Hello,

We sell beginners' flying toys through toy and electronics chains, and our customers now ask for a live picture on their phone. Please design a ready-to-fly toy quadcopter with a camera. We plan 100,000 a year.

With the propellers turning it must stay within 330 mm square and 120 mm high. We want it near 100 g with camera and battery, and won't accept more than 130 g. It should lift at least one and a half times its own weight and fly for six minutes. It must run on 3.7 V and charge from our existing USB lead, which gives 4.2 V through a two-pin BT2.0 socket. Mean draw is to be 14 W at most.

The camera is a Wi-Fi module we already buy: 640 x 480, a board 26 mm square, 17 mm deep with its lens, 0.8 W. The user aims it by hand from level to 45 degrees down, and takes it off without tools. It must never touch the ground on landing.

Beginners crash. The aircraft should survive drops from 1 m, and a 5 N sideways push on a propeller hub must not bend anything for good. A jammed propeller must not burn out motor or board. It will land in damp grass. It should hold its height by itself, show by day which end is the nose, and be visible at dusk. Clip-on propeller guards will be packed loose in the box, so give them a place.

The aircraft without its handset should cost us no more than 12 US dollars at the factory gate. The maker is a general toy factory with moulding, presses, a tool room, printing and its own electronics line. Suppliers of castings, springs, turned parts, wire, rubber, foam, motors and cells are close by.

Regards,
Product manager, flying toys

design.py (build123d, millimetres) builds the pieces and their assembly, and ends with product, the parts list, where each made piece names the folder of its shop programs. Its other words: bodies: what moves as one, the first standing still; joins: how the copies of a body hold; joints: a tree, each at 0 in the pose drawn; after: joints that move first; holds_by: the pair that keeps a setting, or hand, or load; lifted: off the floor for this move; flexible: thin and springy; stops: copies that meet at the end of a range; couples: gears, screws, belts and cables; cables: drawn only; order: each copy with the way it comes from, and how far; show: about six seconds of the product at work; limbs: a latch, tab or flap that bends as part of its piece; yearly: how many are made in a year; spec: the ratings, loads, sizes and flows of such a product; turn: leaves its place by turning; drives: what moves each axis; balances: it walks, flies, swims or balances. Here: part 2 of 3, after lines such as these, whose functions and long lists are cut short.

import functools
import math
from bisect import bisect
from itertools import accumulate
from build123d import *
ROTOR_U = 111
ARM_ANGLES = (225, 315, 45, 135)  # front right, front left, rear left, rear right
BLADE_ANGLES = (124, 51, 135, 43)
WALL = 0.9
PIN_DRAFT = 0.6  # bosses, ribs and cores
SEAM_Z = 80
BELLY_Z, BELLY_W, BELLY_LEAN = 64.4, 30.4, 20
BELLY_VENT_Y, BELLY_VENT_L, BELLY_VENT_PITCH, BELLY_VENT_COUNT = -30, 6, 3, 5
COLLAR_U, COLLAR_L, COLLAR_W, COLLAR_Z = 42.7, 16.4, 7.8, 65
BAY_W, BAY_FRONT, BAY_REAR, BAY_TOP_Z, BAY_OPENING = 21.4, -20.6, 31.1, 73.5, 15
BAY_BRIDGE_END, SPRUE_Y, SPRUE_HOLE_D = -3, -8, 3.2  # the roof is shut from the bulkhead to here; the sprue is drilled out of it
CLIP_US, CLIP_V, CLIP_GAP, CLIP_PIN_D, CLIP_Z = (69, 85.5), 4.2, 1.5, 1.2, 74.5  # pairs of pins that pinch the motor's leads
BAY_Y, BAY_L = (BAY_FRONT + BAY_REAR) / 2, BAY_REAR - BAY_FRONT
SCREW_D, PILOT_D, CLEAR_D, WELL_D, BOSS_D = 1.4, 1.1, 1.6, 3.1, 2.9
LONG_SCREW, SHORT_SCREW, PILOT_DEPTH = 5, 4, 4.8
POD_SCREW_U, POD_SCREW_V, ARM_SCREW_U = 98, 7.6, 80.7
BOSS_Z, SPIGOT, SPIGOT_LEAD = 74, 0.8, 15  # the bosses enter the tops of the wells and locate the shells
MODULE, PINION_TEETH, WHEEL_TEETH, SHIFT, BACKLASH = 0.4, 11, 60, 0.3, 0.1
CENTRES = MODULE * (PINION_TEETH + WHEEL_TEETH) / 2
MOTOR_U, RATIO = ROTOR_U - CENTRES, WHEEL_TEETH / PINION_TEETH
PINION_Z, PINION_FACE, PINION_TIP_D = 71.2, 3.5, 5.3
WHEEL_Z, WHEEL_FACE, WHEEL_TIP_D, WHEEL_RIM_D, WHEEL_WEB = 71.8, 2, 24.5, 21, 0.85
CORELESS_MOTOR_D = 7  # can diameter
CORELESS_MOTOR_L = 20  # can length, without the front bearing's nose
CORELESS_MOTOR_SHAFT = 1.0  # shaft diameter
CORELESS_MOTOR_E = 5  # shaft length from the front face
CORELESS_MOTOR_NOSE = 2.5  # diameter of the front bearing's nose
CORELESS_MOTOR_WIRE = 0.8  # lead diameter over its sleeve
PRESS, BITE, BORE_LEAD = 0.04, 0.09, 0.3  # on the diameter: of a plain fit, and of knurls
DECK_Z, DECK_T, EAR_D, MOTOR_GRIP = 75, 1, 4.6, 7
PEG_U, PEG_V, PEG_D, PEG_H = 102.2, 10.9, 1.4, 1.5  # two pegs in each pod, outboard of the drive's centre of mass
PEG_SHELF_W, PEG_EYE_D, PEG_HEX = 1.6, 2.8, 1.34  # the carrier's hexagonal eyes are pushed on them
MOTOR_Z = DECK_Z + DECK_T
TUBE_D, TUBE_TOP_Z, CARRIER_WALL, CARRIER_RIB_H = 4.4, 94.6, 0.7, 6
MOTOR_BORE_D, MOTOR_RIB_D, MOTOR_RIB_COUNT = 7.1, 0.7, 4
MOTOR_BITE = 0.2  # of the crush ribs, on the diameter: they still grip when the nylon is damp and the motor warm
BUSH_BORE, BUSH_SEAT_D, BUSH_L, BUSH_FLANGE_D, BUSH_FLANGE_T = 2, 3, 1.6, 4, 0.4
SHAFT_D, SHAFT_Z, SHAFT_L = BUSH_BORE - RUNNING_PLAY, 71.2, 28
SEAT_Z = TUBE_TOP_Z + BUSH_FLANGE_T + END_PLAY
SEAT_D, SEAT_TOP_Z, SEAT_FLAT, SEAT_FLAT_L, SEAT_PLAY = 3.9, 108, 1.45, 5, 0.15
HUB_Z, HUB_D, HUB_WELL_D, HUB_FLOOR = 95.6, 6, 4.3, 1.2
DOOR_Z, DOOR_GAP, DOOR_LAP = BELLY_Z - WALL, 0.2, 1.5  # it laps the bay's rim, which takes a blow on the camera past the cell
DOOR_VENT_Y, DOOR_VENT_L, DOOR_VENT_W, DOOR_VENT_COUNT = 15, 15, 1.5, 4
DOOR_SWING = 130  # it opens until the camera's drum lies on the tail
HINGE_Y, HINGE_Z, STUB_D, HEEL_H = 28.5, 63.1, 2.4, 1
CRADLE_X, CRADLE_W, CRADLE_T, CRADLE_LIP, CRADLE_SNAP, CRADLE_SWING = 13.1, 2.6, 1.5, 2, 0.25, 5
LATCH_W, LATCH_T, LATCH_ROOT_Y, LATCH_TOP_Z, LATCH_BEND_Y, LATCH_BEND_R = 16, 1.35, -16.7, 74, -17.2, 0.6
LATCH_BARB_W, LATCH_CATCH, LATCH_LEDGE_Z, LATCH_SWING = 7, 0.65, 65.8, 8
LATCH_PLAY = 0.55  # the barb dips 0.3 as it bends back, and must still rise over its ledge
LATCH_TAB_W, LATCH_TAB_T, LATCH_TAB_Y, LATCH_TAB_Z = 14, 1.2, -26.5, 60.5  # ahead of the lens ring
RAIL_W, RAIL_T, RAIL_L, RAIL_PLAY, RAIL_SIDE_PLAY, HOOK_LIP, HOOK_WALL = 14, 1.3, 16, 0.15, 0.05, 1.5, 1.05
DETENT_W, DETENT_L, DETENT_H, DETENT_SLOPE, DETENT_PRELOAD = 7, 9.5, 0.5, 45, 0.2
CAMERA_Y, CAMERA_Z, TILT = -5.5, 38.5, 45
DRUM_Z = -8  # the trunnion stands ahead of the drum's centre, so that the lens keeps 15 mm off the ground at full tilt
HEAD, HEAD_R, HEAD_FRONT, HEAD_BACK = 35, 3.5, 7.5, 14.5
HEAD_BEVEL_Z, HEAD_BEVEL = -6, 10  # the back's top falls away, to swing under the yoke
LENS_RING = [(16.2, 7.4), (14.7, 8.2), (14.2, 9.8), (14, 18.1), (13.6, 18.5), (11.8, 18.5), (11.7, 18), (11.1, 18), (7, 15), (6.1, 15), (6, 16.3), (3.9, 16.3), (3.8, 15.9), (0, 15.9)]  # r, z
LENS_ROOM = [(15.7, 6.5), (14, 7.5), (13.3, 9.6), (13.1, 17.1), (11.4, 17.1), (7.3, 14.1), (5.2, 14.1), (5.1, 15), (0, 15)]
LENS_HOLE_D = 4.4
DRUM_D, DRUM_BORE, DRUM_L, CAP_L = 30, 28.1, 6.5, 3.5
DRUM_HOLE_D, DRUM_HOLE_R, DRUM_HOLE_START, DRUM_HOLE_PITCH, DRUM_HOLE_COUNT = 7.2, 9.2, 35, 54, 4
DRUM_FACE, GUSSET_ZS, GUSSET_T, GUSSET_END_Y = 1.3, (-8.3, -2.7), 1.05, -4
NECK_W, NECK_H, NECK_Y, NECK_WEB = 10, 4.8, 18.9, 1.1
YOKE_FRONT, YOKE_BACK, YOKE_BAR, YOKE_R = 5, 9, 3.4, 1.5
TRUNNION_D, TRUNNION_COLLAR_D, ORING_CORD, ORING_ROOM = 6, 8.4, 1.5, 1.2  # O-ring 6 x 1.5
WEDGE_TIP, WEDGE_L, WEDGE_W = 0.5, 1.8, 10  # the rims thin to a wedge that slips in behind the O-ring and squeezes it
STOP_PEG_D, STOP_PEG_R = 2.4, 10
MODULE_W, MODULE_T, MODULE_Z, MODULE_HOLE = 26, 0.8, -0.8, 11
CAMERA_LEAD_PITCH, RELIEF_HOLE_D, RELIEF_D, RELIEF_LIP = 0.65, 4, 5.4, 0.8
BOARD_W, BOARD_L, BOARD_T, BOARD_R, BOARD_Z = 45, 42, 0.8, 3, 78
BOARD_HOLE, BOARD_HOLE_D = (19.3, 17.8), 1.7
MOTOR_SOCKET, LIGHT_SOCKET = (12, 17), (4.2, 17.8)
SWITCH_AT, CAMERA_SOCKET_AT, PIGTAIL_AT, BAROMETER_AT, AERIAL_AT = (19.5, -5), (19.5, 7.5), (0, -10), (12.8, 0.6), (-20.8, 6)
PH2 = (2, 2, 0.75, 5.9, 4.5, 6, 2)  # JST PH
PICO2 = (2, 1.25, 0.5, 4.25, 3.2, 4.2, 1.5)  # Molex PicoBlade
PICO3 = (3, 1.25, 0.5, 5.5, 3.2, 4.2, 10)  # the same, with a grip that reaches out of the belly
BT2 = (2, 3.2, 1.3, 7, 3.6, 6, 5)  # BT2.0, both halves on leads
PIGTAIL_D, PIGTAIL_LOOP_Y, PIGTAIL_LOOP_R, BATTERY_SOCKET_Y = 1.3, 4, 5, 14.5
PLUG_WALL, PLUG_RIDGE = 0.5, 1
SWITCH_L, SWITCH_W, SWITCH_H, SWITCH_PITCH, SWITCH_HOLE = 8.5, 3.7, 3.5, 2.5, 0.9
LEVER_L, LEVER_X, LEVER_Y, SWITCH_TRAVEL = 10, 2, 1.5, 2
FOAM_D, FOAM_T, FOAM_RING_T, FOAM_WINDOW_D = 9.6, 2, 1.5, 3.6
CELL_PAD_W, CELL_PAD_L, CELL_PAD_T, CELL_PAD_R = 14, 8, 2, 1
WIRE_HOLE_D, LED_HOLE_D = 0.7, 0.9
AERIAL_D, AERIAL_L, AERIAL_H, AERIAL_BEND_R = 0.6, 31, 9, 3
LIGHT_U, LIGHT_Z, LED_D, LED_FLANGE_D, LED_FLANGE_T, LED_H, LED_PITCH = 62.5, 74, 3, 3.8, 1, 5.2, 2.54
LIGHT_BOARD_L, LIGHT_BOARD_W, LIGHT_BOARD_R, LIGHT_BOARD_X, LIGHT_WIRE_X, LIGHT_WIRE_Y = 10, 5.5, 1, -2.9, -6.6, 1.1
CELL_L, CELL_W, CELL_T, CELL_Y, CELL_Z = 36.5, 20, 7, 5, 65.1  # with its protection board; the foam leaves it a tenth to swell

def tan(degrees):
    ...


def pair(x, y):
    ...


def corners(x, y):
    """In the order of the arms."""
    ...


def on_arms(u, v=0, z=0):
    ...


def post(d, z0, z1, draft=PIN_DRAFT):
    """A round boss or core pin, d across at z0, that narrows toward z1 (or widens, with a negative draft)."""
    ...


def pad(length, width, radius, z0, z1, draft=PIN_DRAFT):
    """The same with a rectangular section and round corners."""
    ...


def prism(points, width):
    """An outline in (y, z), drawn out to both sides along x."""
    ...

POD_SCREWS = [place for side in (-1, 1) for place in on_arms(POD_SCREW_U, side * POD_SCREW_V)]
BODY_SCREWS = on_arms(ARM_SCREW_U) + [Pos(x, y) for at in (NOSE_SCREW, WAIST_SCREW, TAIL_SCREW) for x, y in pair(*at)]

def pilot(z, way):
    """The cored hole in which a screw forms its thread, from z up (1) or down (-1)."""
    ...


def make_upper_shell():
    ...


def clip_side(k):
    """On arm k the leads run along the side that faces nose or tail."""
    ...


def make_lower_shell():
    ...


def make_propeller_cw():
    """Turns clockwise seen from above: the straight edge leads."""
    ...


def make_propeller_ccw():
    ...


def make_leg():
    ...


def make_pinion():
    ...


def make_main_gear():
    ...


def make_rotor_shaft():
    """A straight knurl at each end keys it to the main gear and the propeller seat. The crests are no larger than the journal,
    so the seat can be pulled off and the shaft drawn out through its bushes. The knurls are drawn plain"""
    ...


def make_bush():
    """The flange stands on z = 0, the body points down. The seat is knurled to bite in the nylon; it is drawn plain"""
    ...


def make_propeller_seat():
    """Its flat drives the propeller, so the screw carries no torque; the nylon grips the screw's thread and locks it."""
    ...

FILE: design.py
def make_carrier():
    """Holds motor and rotor shaft at the gears' centre distance. The rotor is on the z axis, the deck on z = 0."""
    top, ear_x, eye_x = TUBE_TOP_Z - DECK_Z, POD_SCREW_U - ROTOR_U, PEG_U - ROTOR_U
    sleeve_d = MOTOR_BORE_D + 2 * CARRIER_WALL + 0.1
    with BuildPart() as carrier:
        with BuildSketch():
            with Locations((-CENTRES / 2, 0)):
                Rectangle(CENTRES, TUBE_D)
            with Locations((ear_x, 0)):
                SlotCenterToCenter(2 * POD_SCREW_V, EAR_D, rotation=90)
            for side in (-1, 1):
                SlotCenterPoint(((ear_x + eye_x) / 2, side * (POD_SCREW_V + PEG_V) / 2), (eye_x, side * PEG_V), PEG_EYE_D)
            with Locations((eye_x, PEG_V), (eye_x, -PEG_V)):
                RegularPolygon(PEG_HEX / 2, 6, major_radius=False, mode=Mode.SUBTRACT)
        extrude(amount=DECK_T)
        add(post(TUBE_D, top, 0, -PIN_DRAFT))
        with Locations((-CENTRES, 0)):
            add(post(sleeve_d, MOTOR_GRIP + DECK_T, 0, -PIN_DRAFT))
        with Locations((1.2 - CENTRES / 2, 0)):
            add(pad(CENTRES - 5, CARRIER_WALL, 0, CARRIER_RIB_H, 0.5, -PIN_DRAFT))
        with Locations((-CENTRES, 0)):
            add(post(MOTOR_BORE_D, DECK_T, top, -PIN_DRAFT), mode=Mode.SUBTRACT)
            with PolarLocations((CORELESS_MOTOR_D - MOTOR_BITE + MOTOR_RIB_D) / 2, MOTOR_RIB_COUNT, 45):  # straight crush ribs grip the can
                add(post(MOTOR_RIB_D, DECK_T, DECK_T + MOTOR_GRIP, 0))
            add(post(CORELESS_MOTOR_D - MOTOR_BITE - PRESS, DECK_T + MOTOR_GRIP - BORE_LEAD, DECK_T + MOTOR_GRIP, -45), mode=Mode.SUBTRACT)
            Hole(PINION_TIP_D / 2 + 0.2)
        with Locations((ear_x, POD_SCREW_V), (ear_x, -POD_SCREW_V)):
            Hole(CLEAR_D / 2)
        for end, way in ((0, 1), (top, -1)):
            add(post(BUSH_SEAT_D, end, end + way * (BUSH_L + 0.2), 0), mode=Mode.SUBTRACT)
            add(post(BUSH_SEAT_D - 0.2, end, top / 2), mode=Mode.SUBTRACT)
    return carrier.part


DOOR_W = BAY_W + 2 * DOOR_LAP
RAIL_FRONT, RAIL_Z = CAMERA_Y - RAIL_L / 2, DOOR_Z - RAIL_T - RAIL_PLAY
HOOK_X, HOOK_Z = RAIL_W / 2 + RAIL_SIDE_PLAY, RAIL_Z - HOOK_WALL
LATCH_FACE_Y, LATCH_CATCH_Z = BAY_FRONT + DOOR_GAP + 0.1, LATCH_LEDGE_Z + LATCH_PLAY


def door_latch(room=False):
    """The U-shaped spring, drawn in (y, z); or the room inside it."""
    inner, outer = LATCH_BEND_R, LATCH_BEND_R + LATCH_T
    knee, tip = (LATCH_FACE_Y + LATCH_T + 0.05, LATCH_CATCH_Z), (LATCH_FACE_Y + LATCH_T, DOOR_Z - LATCH_TAB_T)
    with BuildPart() as latch:
        with BuildSketch(Plane.YZ):
            with BuildLine():
                ThreePointArc((LATCH_BEND_Y - inner, LATCH_TOP_Z), (LATCH_BEND_Y, LATCH_TOP_Z + inner), (LATCH_BEND_Y + inner, LATCH_TOP_Z))
                if room:
                    Polyline((LATCH_BEND_Y + inner, LATCH_TOP_Z), (LATCH_ROOT_Y, DOOR_Z), (LATCH_ROOT_Y, tip[1]), tip, knee, (LATCH_BEND_Y - inner, LATCH_TOP_Z))
                else:
                    ThreePointArc((LATCH_BEND_Y - outer, LATCH_TOP_Z), (LATCH_BEND_Y, LATCH_TOP_Z + outer), (LATCH_BEND_Y + outer, LATCH_TOP_Z))
                    Polyline((LATCH_BEND_Y + inner, LATCH_TOP_Z), (LATCH_ROOT_Y, DOOR_Z), (LATCH_ROOT_Y + LATCH_T + 0.25, DOOR_Z), (LATCH_BEND_Y + outer, LATCH_TOP_Z))
                    Polyline((LATCH_BEND_Y - inner, LATCH_TOP_Z), knee, tip, (LATCH_FACE_Y, tip[1]), (LATCH_FACE_Y, DOOR_Z), (LATCH_FACE_Y + 0.05, LATCH_CATCH_Z), (LATCH_BEND_Y - outer, LATCH_TOP_Z))
            make_face()
        extrude(amount=LATCH_W, both=True)
        wide = LATCH_W + 1.5 * room
        add(pad(wide, BAY_L, 0, DOOR_Z, BOARD_Z, 3 if room else PIN_DRAFT) + pad(wide, BAY_L, 0, DOOR_Z, LATCH_TAB_Z), mode=Mode.INTERSECT)
    return latch.part


def barb_window():
    """The blade of the core that forms the barb's underside passes through the tab."""
    reach = 2.5
    return Pos(0, LATCH_FACE_Y - reach / 2) * pad(LATCH_BARB_W + 1, reach, 0, DOOR_Z - LATCH_TAB_T - 0.1, DOOR_Z, 0)


def hook_windows():
    """The core that forms the top of each hook's lip leaves a window over it. The lip dips to its middle as the rail's draft does, so the rail can't rock."""
    end_z = RAIL_Z + RAIL_L * tan(PIN_DRAFT)
    seat = prism([(CAMERA_Y - RAIL_L, end_z), (CAMERA_Y, RAIL_Z), (CAMERA_Y + RAIL_L, end_z), (CAMERA_Y + RAIL_L, BOARD_Z), (CAMERA_Y - RAIL_L, BOARD_Z)], DOOR_W)
    return [Pos(x, y) * pad(HOOK_LIP, RAIL_L - 2, 0, RAIL_Z, DOOR_Z + 2, -PIN_DRAFT) & seat for x, y in pair(HOOK_X - HOOK_LIP / 2, CAMERA_Y)]


def door_stubs():
    return [Pos(0, HINGE_Y, HINGE_Z) * Rot(0, side * 90, 0) * post(STUB_D, HOOK_X + 0.3, CRADLE_X + CRADLE_W / 2, 0) for side in (-1, 1)]


def make_battery_door():
    front, shoulder, rear = BAY_FRONT - DOOR_LAP, HINGE_Y - STUB_D / 2 - CRADLE_T - 1.5, BAY_REAR - DOOR_GAP
    tail_w, nose_y = BAY_W - 2 * DOOR_GAP, CAMERA_Y - 0.5
    with BuildPart() as door:
        with BuildSketch(Plane.XY.offset(DOOR_Z)):
            with Locations((0, (front + shoulder) / 2)):
                RectangleRounded(DOOR_W, shoulder - front, 1.5)
            with Locations((0, rear / 2)):
                RectangleRounded(tail_w, rear, 0.6)
            with Locations((0, LATCH_ROOT_Y + 0.1)):
                Rectangle(LATCH_W + 2, 10, align=(Align.CENTER, Align.MAX), mode=Mode.SUBTRACT)
            with Locations((0, DOOR_VENT_Y)):
                with GridLocations(BELLY_VENT_PITCH, 0, DOOR_VENT_COUNT, 1):
                    SlotOverall(DOOR_VENT_L, DOOR_VENT_W, 90, mode=Mode.SUBTRACT)
            # A tongue, cut free on three sides, carries the detent
            with Locations((0, nose_y - 1)):
                Rectangle(DETENT_W + 2, DETENT_L + 1.5, align=(Align.CENTER, Align.MIN), mode=Mode.SUBTRACT)
            with Locations((0, nose_y)):
                Rectangle(DETENT_W, DETENT_L + 0.5, align=(Align.CENTER, Align.MIN))
        extrude(amount=WALL)
        # The detent's slope presses the camera's rail down on the hooks and forward on the stop; it is drawn into the rail by its preload
        rise = RAIL_PLAY + DETENT_PRELOAD
        start, foot = CAMERA_Y - rise / tan(DETENT_SLOPE), DOOR_Z - RAIL_PLAY - DETENT_H - DETENT_PRELOAD
        toe = start + (DOOR_Z - foot) / tan(DETENT_SLOPE)
        add(prism([(start, DOOR_Z), (toe, foot), (toe + 0.4, foot), (toe + 2.5, DOOR_Z)], DETENT_W - 2))
        # The latch, its barb, and its tab with a lip for the finger
        add(door_latch())
        catch_y = BAY_FRONT - LATCH_CATCH
        barb = [(catch_y, LATCH_CATCH_Z), (catch_y + 0.02, LATCH_CATCH_Z + 0.4), (LATCH_FACE_Y + 0.8, LATCH_CATCH_Z + 4), (LATCH_FACE_Y + 0.8, LATCH_CATCH_Z)]
        add(prism(barb, LATCH_W) & pad(LATCH_BARB_W, BAY_L, 0, LATCH_CATCH_Z, BOARD_Z))
        with Locations((0, (LATCH_TAB_Y + LATCH_FACE_Y + 0.5) / 2)):
            add(pad(LATCH_TAB_W, LATCH_FACE_Y + 0.5 - LATCH_TAB_Y, 0, DOOR_Z, DOOR_Z - LATCH_TAB_T))
        with Locations((0, LATCH_TAB_Y + LATCH_TAB_T / 2)):
            add(pad(LATCH_TAB_W, LATCH_TAB_T, 0, DOOR_Z, LATCH_TAB_Z))
        add(barb_window(), mode=Mode.SUBTRACT)
        # Two hooks and a stop take the camera's rail. The hooks' walls run on, from the latch to the hinge, as a frame that stiffens the door
        with Locations(pair(HOOK_X + (HOOK_WALL - HOOK_LIP + 0.1) / 2, CAMERA_Y)):
            add(pad(HOOK_LIP + HOOK_WALL - 0.1, RAIL_L - 2.1, 0, DOOR_Z, HOOK_Z))
        start = LATCH_ROOT_Y + 0.1
        with Locations(pair(HOOK_X + HOOK_WALL / 2, (start + HINGE_Y) / 2)):
            add(pad(HOOK_WALL, HINGE_Y - start, 0, DOOR_Z, HOOK_Z))
        add(hook_windows(), mode=Mode.SUBTRACT)
        with Locations((0, RAIL_FRONT - HOOK_WALL / 2)):
            add(pad(RAIL_W + HOOK_WALL, HOOK_WALL, 0, DOOR_Z, HOOK_Z))
        # Two ribs carry the cell over the tongue; the heel keeps the stubs in their cradles while the door is shut
        with Locations(pair(HOOK_X + WALL, CELL_Y)):
            add(pad(WALL, CELL_L - 4, 0, BELLY_Z, CELL_Z))
        with Locations((0, rear - WALL / 2 - 0.02)):
            add(pad(RAIL_W, WALL, 0, BELLY_Z, BELLY_Z + HEEL_H))
        add(door_stubs())
    return door.part


def make_cell_pad():
    """Self-adhesive foam under the bay's roof. It holds the cell still, and through it keeps the door down on its barb."""
    with BuildPart() as foam:
        with BuildSketch():
            RectangleRounded(CELL_PAD_W, CELL_PAD_L, CELL_PAD_R)
        extrude(amount=CELL_PAD_T)
    return foam.part


def turned(profile):
    """A body of revolution about z, from the (r, z) of its outline."""
    with BuildPart() as body:
        with BuildSketch(Plane.XZ):
            Polygon([(0, profile[0][1]), *profile], align=None)
        revolve(axis=Axis.Z)
    return body.part


CAMERA_SCREWS = corners(MODULE_HOLE, MODULE_HOLE)[::2]


def camera_front_room():
    return pad(HEAD - 2 * WALL, HEAD - 2 * WALL, HEAD_R - WALL, 0, HEAD_FRONT - WALL, 1) + turned(LENS_ROOM)


def camera_back_body(inset):
    """The back half as a solid, inset from its outside."""
    slope = HEAD_BEVEL / (HEAD_BACK + HEAD_BEVEL_Z)
    knee = HEAD_BEVEL_Z + inset * (math.hypot(1, slope) - 1) / slope
    with BuildPart() as body:
        for z in (0, knee, inset - HEAD_BACK):
            side, drop = HEAD - 2 * inset + 2 * z * tan(1), (knee - z) * slope * (z < knee)
            with BuildSketch(Plane.XY.offset(z)):
                with Locations((0, -drop / 2)):
                    RectangleRounded(side, side - drop, HEAD_R - inset)
        loft(ruled=True)
    return body.part


def tilt_notches():
    """In the head's right wall: the trunnion's bearing, and the window whose ends stop the peg at level and at full tilt."""
    reach = STOP_PEG_R * math.sin(math.radians(TILT)) + STOP_PEG_D / 2
    foot, top = STOP_PEG_R * math.cos(math.radians(TILT)) - STOP_PEG_D / 2 - 0.3, STOP_PEG_R + STOP_PEG_D / 2 + 0.3
    with BuildPart() as notches:
        with BuildSketch(Plane.YZ.offset(-HEAD / 2 - 1)):
            Circle(TRUNNION_D / 2 + 0.1)
            Polygon((foot + 0.12, -reach), (top - 0.12, -reach), (top, 0), (top - 0.03, STOP_PEG_D / 2), (foot + 0.03, STOP_PEG_D / 2), (foot, 0), align=None)
        extrude(amount=WALL + 1.5)
        # The lead-in behind the O-ring
        for z, thick in ((-WEDGE_L, WALL + 0.05), (0, WEDGE_TIP), (WEDGE_L, WALL + 0.05)):
            with BuildSketch(Plane((thick - HEAD / 2, 0, z))):
                Rectangle(WALL, WEDGE_W - 0.1 * abs(z), align=(Align.MIN, Align.CENTER))
        loft(ruled=True)
    return notches.part


LEAD_EXIT = Pos(HEAD / 2, 0, 0) * Rot(0, -90, 0)  # on the tilt axis, in the head's left wall; z points in


def lead_notches():
    """Half in each rim, so that the lead is laid in with its grommet and plug already on it."""
    return LEAD_EXIT * post(RELIEF_HOLE_D, -1, WALL + 0.5, 0)


def make_camera_front():
    with BuildPart() as room:
        add(camera_front_room())
        with Locations(CAMERA_SCREWS):
            add(post(BOSS_D + 0.2, 0, HEAD_FRONT + 1, -PIN_DRAFT), mode=Mode.SUBTRACT)
    with BuildPart() as case:
        add(pad(HEAD, HEAD, HEAD_R, 0, HEAD_FRONT, 1))
        fillet(case.edges().group_by(Axis.Z)[-1], 0.6)
        add(turned(LENS_RING))
        add(room.part, mode=Mode.SUBTRACT)
        with Locations(CAMERA_SCREWS):
            add(pilot(0, 1), mode=Mode.SUBTRACT)
        add([post(LENS_HOLE_D, HEAD_FRONT, HEAD, 0), tilt_notches(), lead_notches()], mode=Mode.SUBTRACT)
    return case.part


def camera_wells():
    return [Pos(x, y) * post(WELL_D, MODULE_Z - WALL, -HEAD_BACK - 1, -PIN_DRAFT) for x, y in CAMERA_SCREWS]


def make_camera_back():
    tabs = [Rot(0, 0, angle) * Pos(HEAD / 2 - WALL, across) for angle, across in ((0, -HEAD / 4), (90, 0), (270, 0))]
    with BuildPart() as room:
        add(camera_back_body(WALL))
        with Locations(CAMERA_SCREWS):
            add(post(WELL_D + 2 * WALL, MODULE_Z, -HEAD_BACK, -PIN_DRAFT), mode=Mode.SUBTRACT)
        with Locations([tab * Pos(-0.5, 0) for tab in tabs]):
            add(pad(1.5, 1, 0, 0, -HEAD_BACK, -PIN_DRAFT), mode=Mode.SUBTRACT)
    with BuildPart() as case:
        add(camera_back_body(0))
        fillet(case.edges().group_by(Axis.Z)[0], WALL)
        add(room.part, mode=Mode.SUBTRACT)
        with Locations([tab * Pos(-0.7, 0) for tab in tabs]):  # three tabs locate the front half
            add(pad(1.1, 1, 0, 0, 1.5))
        with Locations(CAMERA_SCREWS):
            add(post(CLEAR_D, 0, MODULE_Z - 2 * WALL, 0), mode=Mode.SUBTRACT)
        add(camera_wells() + [tilt_notches(), lead_notches()], mode=Mode.SUBTRACT)
    return case.part


DRUM_X = -HEAD / 2 - 0.03


def on_tilt_axis(x, z=0):
    """Or on a parallel to it at z. Its own z points to the aircraft's right, away from the head."""
    return Plane((x, 0, z), x_dir=(0, 1, 0), z_dir=(-1, 0, 0)).location


def drum_core():
    """The side core: the hollow of drum and trunnion, and the lightening holes. It leaves two gussets that carry the yoke's arm on to the trunnion."""
    holes = [Rot(0, 0, DRUM_HOLE_START + k * DRUM_HOLE_PITCH) * Pos(DRUM_HOLE_R, 0) * post(DRUM_HOLE_D, DRUM_L, 0) for k in range(DRUM_HOLE_COUNT)]
    slope = Plane((GUSSET_END_Y, 0, DRUM_FACE), z_dir=(DRUM_L - DRUM_FACE, 0, GUSSET_END_Y - DRUM_D / 3))
    gussets = [Pos(0, DRUM_Z - z) * pad(DRUM_D, GUSSET_T, 0, 0, DRUM_L - 0.1).split(slope) for z in GUSSET_ZS]
    hollow = post(DRUM_BORE, DRUM_L, DRUM_FACE, 1) - gussets + holes
    return on_tilt_axis(DRUM_X, DRUM_Z) * hollow + on_tilt_axis(DRUM_X) * post(TRUNNION_D - 2 * WALL - 0.2, DRUM_L, -WALL - ORING_ROOM)


def neck_tunnel():
    floor, roof = NECK_Y + WALL + 0.1, RAIL_Z - CAMERA_Z + RAIL_T - WALL - 0.2
    return Pos(0, (floor + roof) / 2) * pad(NECK_W - 2 * WALL - 0.4, roof - floor, 0, RAIL_L / 2, NECK_WEB / 2)


def yoke_pockets():
    """Coring from the rear, in the neck and the arm; the bar between them is solid, for it is twisted."""
    wall = WALL + 0.1
    spans = ((DRUM_X - DRUM_L / 2, DRUM_L - 2 * wall, DRUM_D / 2 + 0.2, NECK_Y + wall, 1.5), (0, NECK_W - 2 * wall - 0.2, NECK_Y + wall, NECK_Y + NECK_H - wall + 0.3, -NECK_WEB / 2))
    return [Pos(x, (foot + top) / 2) * pad(width, top - foot, 0.5, -YOKE_BACK, end) for x, width, foot, top, end in spans]


def make_camera_bracket():
    """Rail, neck, yoke and the side drum on whose trunnion the head tilts. The mould parts at z = 0."""
    side, rail_top, top = DRUM_X - DRUM_L, RAIL_Z - CAMERA_Z + RAIL_T, NECK_Y + YOKE_BAR
    with BuildPart() as bracket:
        with BuildSketch():  # the yoke stands behind a leg
            Polygon((side - 1, 0), (DRUM_X, 0), (DRUM_X, NECK_Y), (0.5 - NECK_W / 2, NECK_Y), (0.5 - NECK_W / 2, top), (side - 1, top), align=None)
            fillet(vertices().sort_by_distance((DRUM_X, NECK_Y))[0], YOKE_R)
        section = bracket.pending_faces[0]
        extrude(section, amount=YOKE_FRONT, taper=PIN_DRAFT)
        extrude(section, amount=-YOKE_BACK, taper=PIN_DRAFT)
        add(prism([(0, -YOKE_FRONT / 2), (NECK_Y + YOKE_BAR, YOKE_FRONT), (0, YOKE_FRONT)], 2 * HEAD), mode=Mode.SUBTRACT)
        split(bisect_by=Plane.YZ.offset(side))
        drum = on_tilt_axis(DRUM_X, DRUM_Z) * post(DRUM_D, 0, DRUM_L, 0)
        for way in (-1, 1):
            drum = drum.split(Plane((DRUM_X, 0, 0), z_dir=(-1, 0, -way * tan(PIN_DRAFT))))
        add(drum)
        with Locations((0, NECK_Y + (NECK_H + 0.3) / 2)):
            add([pad(NECK_W, NECK_H + 0.3, 0, 0, depth) for depth in (HEAD_FRONT, -YOKE_BACK)])
        # The rail is drafted both ways from its middle. The door's detent lies in a channel in its rear half
        with Locations((0, rail_top - RAIL_T / 2)):
            add([pad(RAIL_W, RAIL_T, 0, 0, way * RAIL_L / 2) for way in (-1, 1)])
        floor = rail_top - DETENT_H - DETENT_PRELOAD - 0.1
        channel = [(rail_top, 0), (floor, (floor - rail_top) / tan(DETENT_SLOPE)), (floor - 0.1, -RAIL_L / 2 - 2), (rail_top, -RAIL_L / 2 - 2)]
        add(prism(channel, DETENT_W - 1), mode=Mode.SUBTRACT)
        # The O-ring rolls on over the collar's cone
        collar = WALL + ORING_ROOM + 0.03
        rim, tip = TRUNNION_COLLAR_D / 2, -collar - WALL - 0.5
        add(on_tilt_axis(DRUM_X) * turned([(TRUNNION_D / 2, 0.5), (TRUNNION_D / 2, -collar), (rim, -collar - 0.03), (rim, -collar - 0.5), (TRUNNION_D / 2 - 0.2, tip), (0, tip - 0.05)]))
        add(Pos(0, STOP_PEG_R) * on_tilt_axis(DRUM_X) * post(STOP_PEG_D, 0.5, -WALL - 0.3, 0))
        add([drum_core(), neck_tunnel(), *yoke_pockets()], mode=Mode.SUBTRACT)
    return bracket.part


def make_drum_cap():
    with BuildPart() as cap:
        add(post(DRUM_D, 0, CAP_L, 1))
        fillet(cap.edges().group_by(Axis.Z)[-1], WALL)
        add(post(DRUM_BORE, 0, CAP_L - WALL, 1), mode=Mode.SUBTRACT)
        with PolarLocations(DRUM_BORE / 2 - 0.7, 3, 60):  # tabs centre it in the drum
            add(pad(1.2, 1, 0, 0, -1.5))
        with PolarLocations(DRUM_BORE / 2 - 0.55, 3, 60):
            add(pad(1.5, 1, 0, 0, CAP_L - 0.5, -PIN_DRAFT))
    return cap.part


def pin_places(kind):
    return [((k - (kind[0] - 1) / 2) * kind[1], 0) for k in range(kind[0])]


SWITCH_PINS = [(k * SWITCH_PITCH, 0) for k in (-1, 0, 1)]
ON_TOP, UNDER = Pos(0, 0, BOARD_T), Rot(180, 0, 0)
MOTOR_SOCKETS = [Pos(x, y) * ON_TOP for x, y in corners(*MOTOR_SOCKET)]
LIGHT_SOCKETS = [Pos(x, y) * ON_TOP for x, y in corners(*LIGHT_SOCKET)]
CAMERA_SOCKET = Pos(*CAMERA_SOCKET_AT) * Rot(0, 0, 90) * UNDER
SWITCH_PLACE = Pos(*SWITCH_AT) * Rot(0, 0, 90) * UNDER
PIGTAIL_HOLES = Pos(*PIGTAIL_AT) * Rot(0, 180, 0)
BATTERY_SOCKET = Pos(0, BATTERY_SOCKET_Y, CELL_Z + CELL_T + BT2[4] / 2) * Rot(-90, 0, 0) * Rot(0, 0, 180)  # stowed on the cell


def make_flight_board():
    with BuildPart() as board:
        with BuildSketch():
            RectangleRounded(BOARD_W, BOARD_L, BOARD_R)
            with Locations(corners(*BOARD_HOLE)):
                Circle(BOARD_HOLE_D / 2, mode=Mode.SUBTRACT)
            with Locations(AERIAL_AT):
                Circle(WIRE_HOLE_D / 2, mode=Mode.SUBTRACT)
            fitted = [(MOTOR_SOCKETS, PH2), (LIGHT_SOCKETS, PICO2), ([CAMERA_SOCKET], PICO3), ([PIGTAIL_HOLES], BT2)]
            for places, pins, d in [(places, pin_places(kind), kind[2]) for places, kind in fitted] + [([SWITCH_PLACE], SWITCH_PINS, SWITCH_HOLE)]:
                with Locations([tuple((place * Pos(*pin)).position)[:2] for place in places for pin in pins]):
                    Circle(d / 2, mode=Mode.SUBTRACT)
        extrude(amount=BOARD_T)
    return board.part


def make_light_board():
    with BuildPart() as board:
        with BuildSketch():
            with Locations((LIGHT_BOARD_X, 0)):
                RectangleRounded(LIGHT_BOARD_L, LIGHT_BOARD_W, LIGHT_BOARD_R)
            with Locations((0, LED_PITCH / 2), (0, -LED_PITCH / 2)):
                Circle(LED_HOLE_D / 2, mode=Mode.SUBTRACT)
            with Locations((LIGHT_WIRE_X, LIGHT_WIRE_Y), (LIGHT_WIRE_X, -LIGHT_WIRE_Y)):
                Circle(WIRE_HOLE_D / 2, mode=Mode.SUBTRACT)
        extrude(amount=BOARD_T)
    return board.part


def make_barometer_ring():
    """Double-sided foam tape, thicker than the barometer is high; the barometer stands free in its window."""
    with BuildPart() as tape:
        with BuildSketch():
            Circle(FOAM_D / 2)
            Circle(FOAM_WINDOW_D / 2, mode=Mode.SUBTRACT)
        extrude(amount=FOAM_RING_T)
    return tape.part


def make_barometer_foam():
    """Dry open-cell foam over the ring's window: it lets the air's pressure through, and keeps the rotors' wash off."""
    with BuildPart() as foam:
        with BuildSketch():
            Circle(FOAM_D / 2)
        extrude(amount=FOAM_T)
    return foam.part


# ---- Bought parts ----
LOW = (Align.CENTER, Align.CENTER, Align.MIN)
HIGH = (Align.CENTER, Align.CENTER, Align.MAX)
MOUTH = Pos(0, 0, 1)  # where a plug's nose stands in its socket


def make_coreless_motor_can():
    with BuildPart() as can:
        with Locations((0, 0, -CORELESS_MOTOR_L / 2)):
            Cylinder(CORELESS_MOTOR_D / 2, CORELESS_MOTOR_L)
        fillet(can.edges().group_by(Axis.Z)[-1], 0.4)  # drawn can: rounded at the front, rolled over the plastic cap at the rear
        with Locations((0, 0, 0.2)):
            Cylinder(CORELESS_MOTOR_NOSE / 2, 0.6)
        with Locations((0, 0, -CORELESS_MOTOR_L)):
            Cylinder(CORELESS_MOTOR_D / 2 - 0.5, 0.8, mode=Mode.SUBTRACT)  # the rear cap lies 0.4 inside the rim
        with PolarLocations(CORELESS_MOTOR_D * 0.3, 3, 90):
            Hole(0.35, 0.6)  # vent dimples
        with Locations((0, 0, 0.5)):
            Hole(CORELESS_MOTOR_SHAFT / 2 + 0.03, CORELESS_MOTOR_L - 1.5)
    return can.part


def make_coreless_motor_shaft():
    with BuildPart() as shaft:
        with Locations((0, 0, CORELESS_MOTOR_E)):
            Cylinder(CORELESS_MOTOR_SHAFT / 2, CORELESS_MOTOR_E + CORELESS_MOTOR_L - 3, align=(Align.CENTER, Align.CENTER, Align.MAX))
        chamfer(shaft.edges().group_by(Axis.Z)[-1], 0.1)
    return shaft.part

def make_screw(d, length):
    """Pan head with a cross recess; the shank points to -z."""
    head_r, head_h, point = 0.95 * d, 0.83 * d, 0.8 * d
    with BuildPart() as screw:
        add(turned([(0.1 * d, -length), (d / 2, point - length), (d / 2, 0), (head_r, 0), (head_r, head_h), (0, head_h)]))
        fillet(screw.edges().group_by(Axis.Z)[-1], 0.35 * d)
        with Locations(Pos(0, 0, head_h), Pos(0, 0, head_h) * Rot(0, 0, 90)):
            Box(d, 0.22 * d, d, mode=Mode.SUBTRACT)
    return screw.part


def make_friction_ring():
    with BuildPart() as oring:
        Torus((TRUNNION_D + ORING_CORD) / 2, ORING_CORD / 2)
    return oring.part


def make_strain_relief():
    """Moulded on the camera's three leads; its waist sits in the wall, which lies on z = 0."""
    lip, waist = RELIEF_D / 2, RELIEF_HOLE_D / 2
    with BuildPart() as relief:
        add(turned([(waist - 0.5, -2 * RELIEF_LIP), (lip, -RELIEF_LIP / 2), (lip, 0), (waist, 0), (waist, WALL), (lip - 0.2, WALL), (waist - 0.2, WALL + RELIEF_LIP), (0, WALL + RELIEF_LIP)]))
        Box(CAMERA_LEAD_PITCH + 0.1, 3 * CAMERA_LEAD_PITCH + 0.1, RELIEF_D, mode=Mode.SUBTRACT)
    return relief.part


def plug_room(kind, play):
    """The plug's nose with its key, from z = 0 up."""
    length, width, high = kind[3] - 2 * PLUG_WALL + play, kind[4] - 2 * PLUG_WALL + play, kind[5] - 1
    with BuildPart() as nose:
        Box(length, width, high, align=LOW)
        with Locations((0, (width + PLUG_WALL) / 2 - 0.1)):
            Box(1 + play, PLUG_WALL + 0.2, high, align=LOW)
    return nose.part


def make_socket(kind, on_board=True):
    """A keyed socket on z = 0 that opens upward; on a board, its pins go down through it."""
    with BuildPart() as socket:
        Box(*kind[3:6], align=LOW)
        add(MOUTH * plug_room(kind, -PRESS), mode=Mode.SUBTRACT)
        if on_board:
            with Locations(pin_places(kind)):
                Cylinder(kind[2] / 2 - 0.04, BOARD_T + 0.8, align=HIGH)
    return socket.part


def make_plug(kind, ridge=False):
    """The housing alone, without its contacts. A ridge at the grip's end takes a fingernail"""
    with BuildPart() as plug:
        add(plug_room(kind, 0) & Box(kind[3], kind[4], 3 * kind[5], mode=Mode.PRIVATE))
        with Locations((0, 0, kind[5] - 1)):
            Box(kind[3] - 0.2, kind[4] - 2 * PLUG_WALL, kind[6], align=LOW)
        if ridge:
            with Locations((0, -PLUG_RIDGE / 2, kind[5] - 1 + kind[6])):
                Box(kind[3] - 0.2, kind[4] - 2 * PLUG_WALL + PLUG_RIDGE, PLUG_RIDGE, align=HIGH)
    return plug.part


def make_switch_body():
    with BuildPart() as body:
        Box(SWITCH_L, SWITCH_W, SWITCH_H, align=LOW)
        with Locations((0, 0, SWITCH_H)):
            Box(LEVER_X + SWITCH_TRAVEL, LEVER_Y + 0.2, 2, mode=Mode.SUBTRACT)
        with Locations(SWITCH_PINS):
            Box(0.6, 0.4, BOARD_T + 0.8, align=HIGH)
    return body.part


def make_switch_lever():
    with BuildPart() as lever:
        with Locations((-SWITCH_TRAVEL / 2, 0, SWITCH_H - 0.95)):
            Box(LEVER_X, LEVER_Y, LEVER_L + 0.95, align=LOW)
    return lever.part


def make_led():
    """The flange's lower face lies on z = 0 and the lens points down; the leads are clipped."""
    with BuildPart() as led:
        Cylinder(LED_D / 2, LED_H - LED_FLANGE_T, align=HIGH)
        fillet(led.edges().group_by(Axis.Z)[0], LED_D / 2 - 0.1)
        Cylinder(LED_FLANGE_D / 2, LED_FLANGE_T, align=LOW)
        with Locations((0, LED_PITCH / 2), (0, -LED_PITCH / 2)):
            Box(0.5, 0.5, LED_FLANGE_T + BOARD_T + 0.8, align=LOW)
    return led.part


def make_aerial():
    """A quarter wave at 2.4 GHz: it stands in its hole in the board, and is bent over."""
    rise = AERIAL_H - AERIAL_BEND_R
    with BuildPart() as aerial:
        with BuildLine(Plane.XZ):
            FilletPolyline((0, -BOARD_T - 0.6), (0, AERIAL_H), (AERIAL_L - rise - AERIAL_BEND_R * (math.pi / 2 - 1), AERIAL_H), radius=AERIAL_BEND_R)
        with BuildSketch(Plane.XY.offset(-BOARD_T - 0.6)):
            Circle(AERIAL_D / 2)
        sweep()
    return aerial.part


def make_battery():
    with BuildPart() as cell:
        Box(CELL_W, CELL_L, CELL_T, align=LOW)
        fillet(cell.edges().filter_by(Axis.Y), 1.5)
    return cell.part


def make_camera_module():
    """The Wi-Fi board with its sensor, lens holder and shielded radio."""
    with BuildPart() as module:
        with BuildSketch():
            RectangleRounded(MODULE_W, MODULE_W, 1.5)
            with Locations(corners(MODULE_HOLE, MODULE_HOLE)):
                Circle(CLEAR_D / 2, mode=Mode.SUBTRACT)
        extrude(amount=MODULE_T)
        Box(10, 10, 8, align=LOW)
        with Locations((-2, 2)):
            Box(12, 12, 1.6, align=HIGH)
    return module.part


def make_camera_lens():
    with BuildPart() as lens:
        Cylinder(4, LENS_ROOM[-1][1] - MODULE_Z - 8.2, align=LOW)
        with Locations(lens.faces().sort_by(Axis.Z)[-1]):
            Cone(0.8, 1.8, 0.6, align=HIGH, mode=Mode.SUBTRACT)
    return lens.part


# ---- Where things stand ----
ARMS = ("front right", "front left", "rear left", "rear right")
SENSES = (-1, 1, -1, 1)  # seen from above: the diagonals turn alike
BOARD = Pos(0, 0, BOARD_Z)
CAMERA = Pos(0, CAMERA_Y, CAMERA_Z) * Rot(90, 0, 0)
UP = Rot(180, 0, 0)  # upside down, as a screw that is driven from below


def on_rotors(z):
    return [place * Rot(0, 0, blade - arm) for place, arm, blade in zip(on_arms(ROTOR_U, 0, z), ARM_ANGLES, BLADE_ANGLES)]


def in_mesh(z):
    """On the motors, turned to suit the main gears."""
    return [place * Rot(0, 0, (180 / WHEEL_TEETH + arm - blade) * RATIO) for place, arm, blade in zip(on_arms(MOTOR_U, 0, z), ARM_ANGLES, BLADE_ANGLES)]


if __name__ == "__main__":
    propeller_cw, propeller_ccw, leg = make_propeller_cw(), make_propeller_ccw(), make_leg()
    carrier, bush, shaft, seat = make_carrier(), make_bush(), make_rotor_shaft(), make_propeller_seat()
    gear, pinion, can, spindle = make_main_gear(), make_pinion(), make_coreless_motor_can(), make_coreless_motor_shaft()
    long_screw, short_screw = make_screw(SCREW_D, LONG_SCREW), make_screw(SCREW_D, SHORT_SCREW)
    motor_socket, motor_plug, light_socket, light_plug = make_socket(PH2), make_plug(PH2), make_socket(PICO2), make_plug(PICO2)
    light_board, led = make_light_board(), make_led()
    hubs = on_rotors(HUB_Z)
    assembly = Compound(children=[
        Pos() * make_lower_shell(),  # Lower shell-1
        Pos() * make_upper_shell(),  # Upper shell-1
        *[place * leg for place in on_arms(0)],  # Leg
        hubs[0] * propeller_cw,  # Front propeller CW-1
        hubs[1] * propeller_ccw,  # Front propeller CCW-1
        hubs[2] * propeller_cw,  # Rear propeller CW-1
        hubs[3] * propeller_ccw,  # Rear propeller CCW-1
        *[place * long_screw for place in on_rotors(SEAT_TOP_Z + HUB_FLOOR)],  # Propeller screw
        *[place * seat for place in on_rotors(SEAT_Z)],  # Propeller seat
        *[place * shaft for place in on_rotors(SHAFT_Z)],  # Rotor shaft
        *[place * gear for place in on_rotors(WHEEL_Z)],  # Main gear
        *[place * carrier for place in on_arms(ROTOR_U, 0, DECK_Z)],  # Carrier
        *[place * UP * bush for place in on_arms(ROTOR_U, 0, DECK_Z)],  # Bush
        *[place * bush for place in on_arms(ROTOR_U, 0, TUBE_TOP_Z)],  # Bush
        *[place * UP * can for place in on_arms(MOTOR_U, 0, MOTOR_Z)],  # Motor can
        *[place * UP * spindle for place in on_arms(MOTOR_U, 0, MOTOR_Z)],  # Motor shaft
        *[place * pinion for place in in_mesh(PINION_Z)],  # Pinion
        *[Pos(0, 0, DECK_Z - WALL) * place * UP * long_screw for place in POD_SCREWS],  # Shell screw
        *[Pos(0, 0, BOSS_Z - WALL) * place * UP * long_screw for place in BODY_SCREWS],  # Shell screw
        BOARD * make_flight_board(),  # Flight board-1
        *[BOARD * Pos(x, y, BOARD_T) * short_screw for x, y in corners(*BOARD_HOLE)],  # Board screw
        BOARD * ON_TOP * Pos(*BAROMETER_AT) * make_barometer_ring(),  # Barometer ring-1
        BOARD * ON_TOP * Pos(*BAROMETER_AT, FOAM_RING_T) * make_barometer_foam(),  # Barometer foam-1
        BOARD * ON_TOP * Pos(*AERIAL_AT) * make_aerial(),  # Aerial-1
        BOARD * SWITCH_PLACE * make_switch_body(),  # Switch body-1
        BOARD * SWITCH_PLACE * make_switch_lever(),  # Switch lever-1
        *[BOARD * place * motor_socket for place in MOTOR_SOCKETS],  # Motor socket
        *[BOARD * place * MOUTH * motor_plug for place in MOTOR_SOCKETS],  # Motor plug
        *[BOARD * place * light_socket for place in LIGHT_SOCKETS],  # Light socket
        *[BOARD * place * MOUTH * light_plug for place in LIGHT_SOCKETS],  # Light plug
        BOARD * CAMERA_SOCKET * make_socket(PICO3),  # Camera socket-1
        BOARD * CAMERA_SOCKET * MOUTH * make_plug(PICO3),  # Camera plug-1
        BATTERY_SOCKET * make_socket(BT2, on_board=False),  # Battery socket-1
        BATTERY_SOCKET * MOUTH * make_plug(BT2, ridge=True),  # Battery plug-1
        *[place * led for place in on_arms(LIGHT_U, 0, LIGHT_Z)],  # LED
        *[place * light_board for place in on_arms(LIGHT_U, 0, LIGHT_Z + LED_FLANGE_T)],  # Light board
        Pos(0, CELL_Y, CELL_Z) * make_battery(),  # Battery-1
        Pos() * make_battery_door(),  # Battery door-1
        Pos(0, SPRUE_Y, BAY_TOP_Z) * UP * make_cell_pad(),  # Cell pad-1
        CAMERA * make_camera_bracket(),  # Camera bracket-1
        CAMERA * on_tilt_axis(DRUM_X - DRUM_L, DRUM_Z) * make_drum_cap(),  # Drum cap-1
        CAMERA * on_tilt_axis(WALL + ORING_ROOM / 2 - HEAD / 2) * make_friction_ring(),  # Friction ring-1
        CAMERA * make_camera_front(),  # Camera front-1
        CAMERA * make_camera_back(),  # Camera back-1
        CAMERA * LEAD_EXIT * make_strain_relief(),  # Strain relief-1
        CAMERA * Pos(0, 0, MODULE_Z) * make_camera_module(),  # Camera module-1
        CAMERA * Pos(0, 0, MODULE_Z + 8) * make_camera_lens(),  # Camera lens-1
        *[CAMERA * Pos(x, y, MODULE_Z - WALL) * UP * long_screw for x, y in CAMERA_SCREWS],  # Camera screw
    ])


def copies(piece, count):
    return [f"{piece}-{k + 1}" for k in range(count)]


def spot(place, x=0, y=0, z=0):
    return list((place * Pos(x, y, z)).position)


def heading(place, x=0, y=0, z=0):
    return list((place * Pos(x, y, z)).position - place.position)


def wire(d, colour, *legs):
    """A lead through (body, frame, point, direction) in turn."""
    return {"d": d, "finish": f"{colour} pvc", "through": [[body, spot(frame, *point), heading(frame, *way)] for body, frame, point, way in legs]}


def plug_end(socket, kind, pin):
    """Where a lead enters its plug. Pin 0 is plus on every socket."""
    return ("frame", socket * MOUTH, (pin_places(kind)[pin][0], 0, kind[5] - 1 + kind[6]), (0, 0, -1))


def motor_leads(k):
    """From the top of the motor, down its side, through the arm's two clips well under the seam, to the plug. Red and white are plus."""
    arm, colours = on_arms(0)[k], ("red", "blue") if SENSES[k] < 0 else ("white", "black")
    top, low, leads = MOTOR_Z + CORELESS_MOTOR_L - 0.4, CLIP_Z - 1.5, []
    sides = (-1, 1) if k < 2 else (1, -1)  # of plus and minus, across the arm
    for pin, (side, colour) in enumerate(zip(sides, colours)):
        v = clip_side(k) * CLIP_V + side * (CLIP_GAP - CORELESS_MOTOR_WIRE) / 2
        leads.append(wire(
            CORELESS_MOTOR_WIRE, colour,
            ("frame", arm, (MOTOR_U, side * 1.4, top), (0, 0, 1)),
            ("frame", arm, (MOTOR_U - 2.4, side * 1.4, top + 3.4), (-1, 0, 0)),
            ("frame", arm, (MOTOR_U - 4.7, side * 1.4, top + 0.8), (0, 0, -1)),
            ("frame", arm, (MOTOR_U - 4.9, side * 1.2, SEAM_Z + 3), (0, 0, -1)),
            ("frame", arm, (CLIP_US[1] + 1, v, low), (-1, 0, 0)),
            ("frame", arm, (CLIP_US[0] - 1, v, low), (-1, 0, 0)),
            ("frame", arm, (LIGHT_U - 4, v + 0.5 * clip_side(k), low + 1), (-1, 0, 0.4)),
            ("frame", arm, (COLLAR_U, v + 2 * clip_side(k), SEAM_Z + 5), (-1, 0, 0.6)),
            ("frame", arm, (27, side + 3.5 * clip_side(k), SEAM_Z + 10), (-1, 0, 0.1)),
            plug_end(BOARD * MOTOR_SOCKETS[k], PH2, pin),
        ))
    return leads


def light_leads(k):
    """Red from the light board's plus to pin 0. On the rear arms red passes over black on the way."""
    arm, top, across = on_arms(0)[k], LIGHT_Z + LED_FLANGE_T + BOARD_T, clip_side(k)
    return [wire(
        0.6, colour,
        ("frame", arm, (LIGHT_U + LIGHT_WIRE_X, side * LIGHT_WIRE_Y, top), (0, 0, 1)),
        ("frame", arm, (LIGHT_U + LIGHT_WIRE_X - 5, side * LIGHT_WIRE_Y, top + 4), (-1, 0, 0.2)),
        ("frame", arm, (36, 5 * across, SEAM_Z + 3 - side * 0.5), (-1, 0.3 * across, 0.2)),
        ("frame", arm, (22, 9.5 * across + side * (0.6 if k < 2 else -0.6), SEAM_Z + 8), (-1, 0, 0.1)),
        plug_end(BOARD * LIGHT_SOCKETS[k], PICO2, pin),
    ) for pin, (side, colour) in enumerate(((-1, "red"), (1, "black")))]


def battery_leads():
    """The board's pigtail, 60 mm long, lies in a loop on the cell: drawn out, it brings both halves of the connector 30 mm clear of the belly.
    The cell's own leads turn up from its rear end to the plug."""
    rear, high, leads = CELL_Y + CELL_L / 2, BATTERY_SOCKET.position.Z, []
    over, under, low = BAY_TOP_Z + WALL + PIGTAIL_D / 2 + 0.1, CELL_Z + CELL_T + PIGTAIL_D / 2 + 0.1, CELL_Z + 1.2
    for pin, (side, colour) in enumerate(((1, "red"), (-1, "black"))):
        x, r = side * BT2[1] / 2, PIGTAIL_LOOP_R + side * (PIGTAIL_D + 0.1) / 2
        leads.append(wire(
            PIGTAIL_D, colour,
            ("frame", BOARD * PIGTAIL_HOLES, (*pin_places(BT2)[pin], 0), (0, 0, 1)),
            ("frame", Pos(), (x, PIGTAIL_AT[1] + BOARD_Z - over, over), (0, 1, 0)),
            ("frame", Pos(), (x + 1, BAY_BRIDGE_END, over), (0.4, 1, 0)),
            ("frame", Pos(), (r, PIGTAIL_LOOP_Y, over + 1), (0, 1, 0)),
            ("frame", Pos(), (0, PIGTAIL_LOOP_Y + r, over + 1), (-1, 0, 0)),
            ("frame", Pos(), (-r, PIGTAIL_LOOP_Y, high), (0, -1, -0.2)),
            ("frame", Pos(), (0, PIGTAIL_LOOP_Y - r, under), (1, 0, 0)),
            ("frame", Pos(), (r, PIGTAIL_LOOP_Y, under), (0, 1, 0)),
            ("frame", BATTERY_SOCKET, (*pin_places(BT2)[pin], 0), (0, 0, 1)),
        ))
        leads.append(wire(
            PIGTAIL_D, colour,
            ("frame", Pos(), (x, rear, low), (0, 1, 0)),
            ("frame", Pos(), (x, BAY_REAR - PIGTAIL_D, (low + high) / 2), (0, 0, 1)),
            plug_end(BATTERY_SOCKET, BT2, pin),
        ))
    return leads


def camera_leads():
    """Out of the head's side on the tilt axis, in a loop by the door's hinge, so that the door can open, and forward to the plug."""
    leads = []
    for pin, colour in enumerate(("red", "black", "yellow")):
        x = CAMERA_LEAD_PITCH * (pin - 1)
        leads.append(wire(
            0.6, colour,
            ("camera", CAMERA, (MODULE_W / 2 - 2, x, 0.3), (1, 0, 0)),
            ("camera", CAMERA, (HEAD / 2 - WALL - RELIEF_LIP, x, 0), (1, 0, 0)),
            ("camera", CAMERA, (HEAD / 2 + 2, x, 0), (1, 0, 0)),
            ("frame", Pos(), (HEAD / 2 + 6, CAMERA_Y + 7, CAMERA_Z + 2 + x), (0, 1, 0.3)),
            ("frame", Pos(), (17.5 + x, HINGE_Y + 1, HINGE_Z - 9), (0, 0, 1)),
            ("frame", Pos(), (CAMERA_SOCKET_AT[0] + x, HINGE_Y - 8, HINGE_Z - 2.5), (0, -1, 0)),
            ("frame", Pos(), (CAMERA_SOCKET_AT[0] + x, CAMERA_SOCKET_AT[1] + 4.5, HINGE_Z - 3.2), (0, -1, 0)),
            plug_end(BOARD * CAMERA_SOCKET, PICO3, pin),
        ))
    return leads


PROPELLERS = ["Front propeller CW-1", "Front propeller CCW-1", "Rear propeller CW-1", "Rear propeller CCW-1"]
BLACK, MOTOR = "#1c1c1e plastic", "coreless motor 7 x 20, shaft 1, 3.7 V, 48000 rpm, in pairs: CW with red and blue leads, CCW with white and black leads"
SWITCH, MODULE_NAME = "slide switch SPDT, 8.5 x 3.7, 2 mm travel, lever 10, 0.5 A", "Wi-Fi camera module 640 x 480, 3.7 V 0.8 W"
TILT_AT = [0, CAMERA_Y, CAMERA_Z]
ABOVE, BELOW = [0, 0, 1], [0, 0, -1]


def drive_steps(k):
    n = k + 1
    return [
        {"group": f"motor {n}", "steps": [{"put": [f"Motor can-{n}", f"Motor shaft-{n}"]}, {"put": [f"Pinion-{n}"], "from": BELOW, "travel": 8}]},
        {"group": f"spindle {n}", "steps": [{"put": [f"Rotor shaft-{n}"]}, {"put": [f"Main gear-{n}"], "from": BELOW, "travel": 8}]},
        {"group": f"drive {n}", "steps": [
            {"put": [f"Carrier-{n}"]},
            {"put": [f"Bush-{n}"], "from": BELOW, "travel": 5},
            {"put": [f"Bush-{n + 4}"], "from": ABOVE, "travel": 5},
            {"put": [f"@motor {n}"], "from": ABOVE, "travel": 30},
            # Both bushes are greased before the shaft goes in: 10 mg of plastic-safe PAO grease, NLGI 1. The tube between them keeps the rest
            {"put": [f"@spindle {n}"], "from": BELOW, "travel": 35},
            {"put": [f"Propeller seat-{n}"], "from": ABOVE, "travel": 10},
        ]},
        {"put": [f"@drive {n}"], "from": ABOVE, "travel": 20},
        {"group": f"light {n}", "steps": [{"put": [f"Light board-{n}"]}, {"put": [f"LED-{n}"], "from": BELOW, "travel": 5}]},
        {"put": [f"@light {n}"], "from": ABOVE, "travel": 15},
    ]


def spin(turns):
    return {f"{arm} rotor": sense * 360 * turns for arm, sense in zip(ARMS, SENSES)}


product = {
    "name": "Toy quadcopter",
    "yearly": 100000,
    "pieces": {
        "Lower shell": {"folder": "lower_shell", "material": "ABS", "finish": BLACK},
        "Upper shell": {"folder": "upper_shell", "material": "ABS", "finish": BLACK},
        "Leg": {"folder": "leg", "material": "PP", "finish": BLACK},
        "Front propeller CW": {"folder": "propeller_cw", "material": "PP", "finish": "#4f2aa8 plastic"},
        "Front propeller CCW": {"folder": "propeller_ccw", "material": "PP", "finish": "#4f2aa8 plastic"},
        "Rear propeller CW": {"folder": "propeller_cw", "material": "PP", "finish": "#707070 plastic"},
        "Rear propeller CCW": {"folder": "propeller_ccw", "material": "PP", "finish": "#707070 plastic"},
        "Propeller seat": {"folder": "propeller_seat", "material": "PA6", "finish": BLACK},
        "Rotor shaft": {"folder": "rotor_shaft", "material": "stainless steel 304", "finish": "stainless steel"},
        "Main gear": {"folder": "main_gear", "material": "acetal (POM)", "finish": "white plastic"},
        "Pinion": {"folder": "pinion", "material": "PA6", "finish": "white plastic"},
        "Carrier": {"folder": "carrier", "material": "PA6", "finish": BLACK},
        "Bush": {"folder": "bush", "material": "brass C360", "finish": "brass"},
        "Battery door": {"folder": "battery_door", "material": "ABS", "finish": BLACK},
        "Camera bracket": {"folder": "camera_bracket", "material": "ABS", "finish": "#38383a plastic"},
        "Drum cap": {"folder": "drum_cap", "material": "ABS", "finish": "#38383a plastic"},
        "Camera front": {"folder": "camera_front", "material": "ABS", "finish": "#38383a plastic"},
        "Camera back": {"folder": "camera_back", "material": "ABS", "finish": "#38383a plastic"},
        "Flight board": {"folder": "flight_board", "material": "FR4", "finish": "green"},
        "Light board": {"folder": "light_board", "material": "FR4", "finish": "green"},
        "Barometer ring": {"folder": "barometer_ring", "material": "foam", "finish": "black foam"},
        "Cell pad": {"folder": "cell_pad", "material": "foam", "finish": "black foam"},
        "Barometer foam": {"folder": "barometer_foam", "material": "foam", "finish": "black foam"},
        "Motor can": {"bought": MOTOR, "material": "steel, nickel plated", "finish": "nickel", "grams": 3.31},
        "Motor shaft": {"bought": MOTOR, "material": "stainless steel", "finish": "steel", "grams": 0.18},
        "Battery": {"bought": "lithium polymer pouch cell 702035, 3.7 V, 380 mAh, 25 C, with protection board and leads", "material": "foil pouch, lithium polymer", "finish": "silver foil", "grams": 9.5},
        "Camera module": {"bought": MODULE_NAME, "material": "circuit board", "finish": "dark green plastic", "grams": 1.8},
        "Camera lens": {"bought": MODULE_NAME, "material": "plastic", "finish": "black plastic", "grams": 0.4},
        "Switch body": {"bought": SWITCH, "material": "zinc steel", "finish": "zinc steel", "grams": 0.24},
        "Switch lever": {"bought": SWITCH, "material": "pom", "finish": "black plastic", "grams": 0.04},
        "LED": {"bought": "LED lamp 3 mm, red, 10 mA, leads clipped", "material": "epoxy", "finish": "dark red plastic", "grams": 0.06},
        "Motor socket": {"bought": "JST PH socket B2B-PH-K, 2 pins, 2 A", "material": "PA66", "finish": "white plastic", "grams": 0.1},
        "Motor plug": {"bought": "JST PH plug PHR-2, 2 A", "material": "PA66", "finish": "white plastic", "grams": 0.08},
        "Light socket": {"bought": "Molex PicoBlade socket 53047-0210, 2 pins", "material": "PA66", "finish": "white plastic", "grams": 0.04},
        "Light plug": {"bought": "Molex PicoBlade plug 51021-0200", "material": "PA66", "finish": "white plastic", "grams": 0.03},
        "Camera socket": {"bought": "Molex PicoBlade socket 53047-0310, 3 pins", "material": "PA66", "finish": "white plastic", "grams": 0.06},
        "Camera plug": {"bought": "Molex PicoBlade plug 51021-0300 with a moulded-on grip, on the camera's lead", "material": "PA66", "finish": "black plastic", "grams": 0.15},
        "Strain relief": {"bought": "strain relief grommet for a 4 mm hole, moulded on the camera's lead", "material": "rubber", "finish": "black rubber", "grams": 0.05},
        "Battery socket": {"bought": "BT2.0 socket, 9 A, on a pigtail of 60 mm", "material": "PA66", "finish": "white plastic", "grams": 0.25},
        "Battery plug": {"bought": "BT2.0 plug, 9 A", "material": "PA66", "finish": "white plastic", "grams": 0.25},
        "Aerial": {"bought": "hook-up wire, solid tinned copper, 0.6 over its sleeve, cut to 31 mm", "material": "copper wire in pvc", "finish": "white plastic", "grams": 0.03, "flexible": True},
        "Friction ring": {"bought": "ORING 6x1.5", "material": "rubber NBR", "finish": "black rubber"},
        "Shell screw": {"bought": "TAPPING 1.4x5", "finish": "blackened steel"},
        "Camera screw": {"bought": "TAPPING 1.4x5", "finish": "blackened steel"},
        "Board screw": {"bought": "TAPPING 1.4x4"},
        "Propeller screw": {"bought": "TAPPING 1.4x5", "finish": "blackened steel"},
    },
    "bodies": {
        "frame": ["Lower shell-1"],
        **{f"{arm} rotor": [PROPELLERS[k], *(f"{piece}-{k + 1}" for piece in ("Propeller screw", "Propeller seat", "Rotor shaft", "Main gear"))] for k, arm in enumerate(ARMS)},
        **{f"{arm} motor": [f"Motor shaft-{k + 1}", f"Pinion-{k + 1}"] for k, arm in enumerate(ARMS)},
        "switch": ["Switch lever-1"],
        "door": ["Battery door-1", "Camera bracket-1", "Drum cap-1", "Friction ring-1"],
        "camera": ["Camera front-1", "Camera back-1", "Camera module-1", "Camera lens-1", "Strain relief-1", *copies("Camera screw", 2)],
    },
    "joins": [
        *[[f"{a}-{n}", f"{b}-{n}", how] for n in range(1, 5) for a, b, how in (
            ("Pinion", "Motor shaft", "press"), ("Motor can", "Carrier", "press"), ("Main gear", "Rotor shaft", "press"), ("Propeller seat", "Rotor shaft", "press"),
            ("LED", "Light board", "solder"), ("Motor plug", "Motor socket", "press"), ("Light plug", "Light socket", "press"))],
        *[[f"Bush-{k + 1}", f"Carrier-{k % 4 + 1}", "press"] for k in range(8)],
        *[[leg, "Lower shell-1", "snap"] for leg in copies("Leg", 4)],
        *[[led, "Lower shell-1", "glue"] for led in copies("LED", 4)],
        *[[carrier, "Lower shell-1", "press"] for carrier in copies("Carrier", 4)],
        *[[part, "Flight board-1", "solder"] for part in copies("Motor socket", 4) + copies("Light socket", 4) + ["Camera socket-1", "Switch body-1", "Aerial-1"]],
        ["Camera plug-1", "Camera socket-1", "press"],
        ["Battery plug-1", "Battery socket-1", "press"],
        ["Battery socket-1", "Battery-1", "rests"],
        ["Barometer ring-1", "Flight board-1", "glue"],
        ["Barometer foam-1", "Barometer ring-1", "glue"],
        ["Cell pad-1", "Lower shell-1", "glue"],
        ["Camera bracket-1", "Battery door-1", "snap"],
        ["Drum cap-1", "Camera bracket-1", "glue"],
    ],
    "joints": [
        *[{"name": f"{arm} rotor", "type": "hinge", "on": "frame", "moves": f"{arm} rotor", "at": spot(place), "axis": ABOVE} for arm, place in zip(ARMS, on_arms(ROTOR_U, 0, DECK_Z))],
        *[{"name": f"{arm} motor", "type": "hinge", "on": "frame", "moves": f"{arm} motor", "at": spot(place), "axis": ABOVE} for arm, place in zip(ARMS, on_arms(MOTOR_U, 0, MOTOR_Z))],
        {"name": "switch", "type": "slide", "on": "frame", "moves": "switch", "at": spot(BOARD * SWITCH_PLACE, z=SWITCH_H), "axis": [0, 1, 0], "range": [0, SWITCH_TRAVEL]},
        {"name": "door", "type": "hinge", "on": "frame", "moves": "door", "at": [0, HINGE_Y, HINGE_Z], "axis": [1, 0, 0], "range": [0, DOOR_SWING], "after": {"latch": LATCH_SWING}, "lifted": True, "holds_by": ["Battery door-1", "Lower shell-1"]},
        {"name": "camera tilt", "type": "hinge", "on": "door", "moves": "camera", "at": TILT_AT, "axis": [1, 0, 0], "range": [0, TILT], "holds_by": ["Friction ring-1", "Camera front-1"]},
    ],
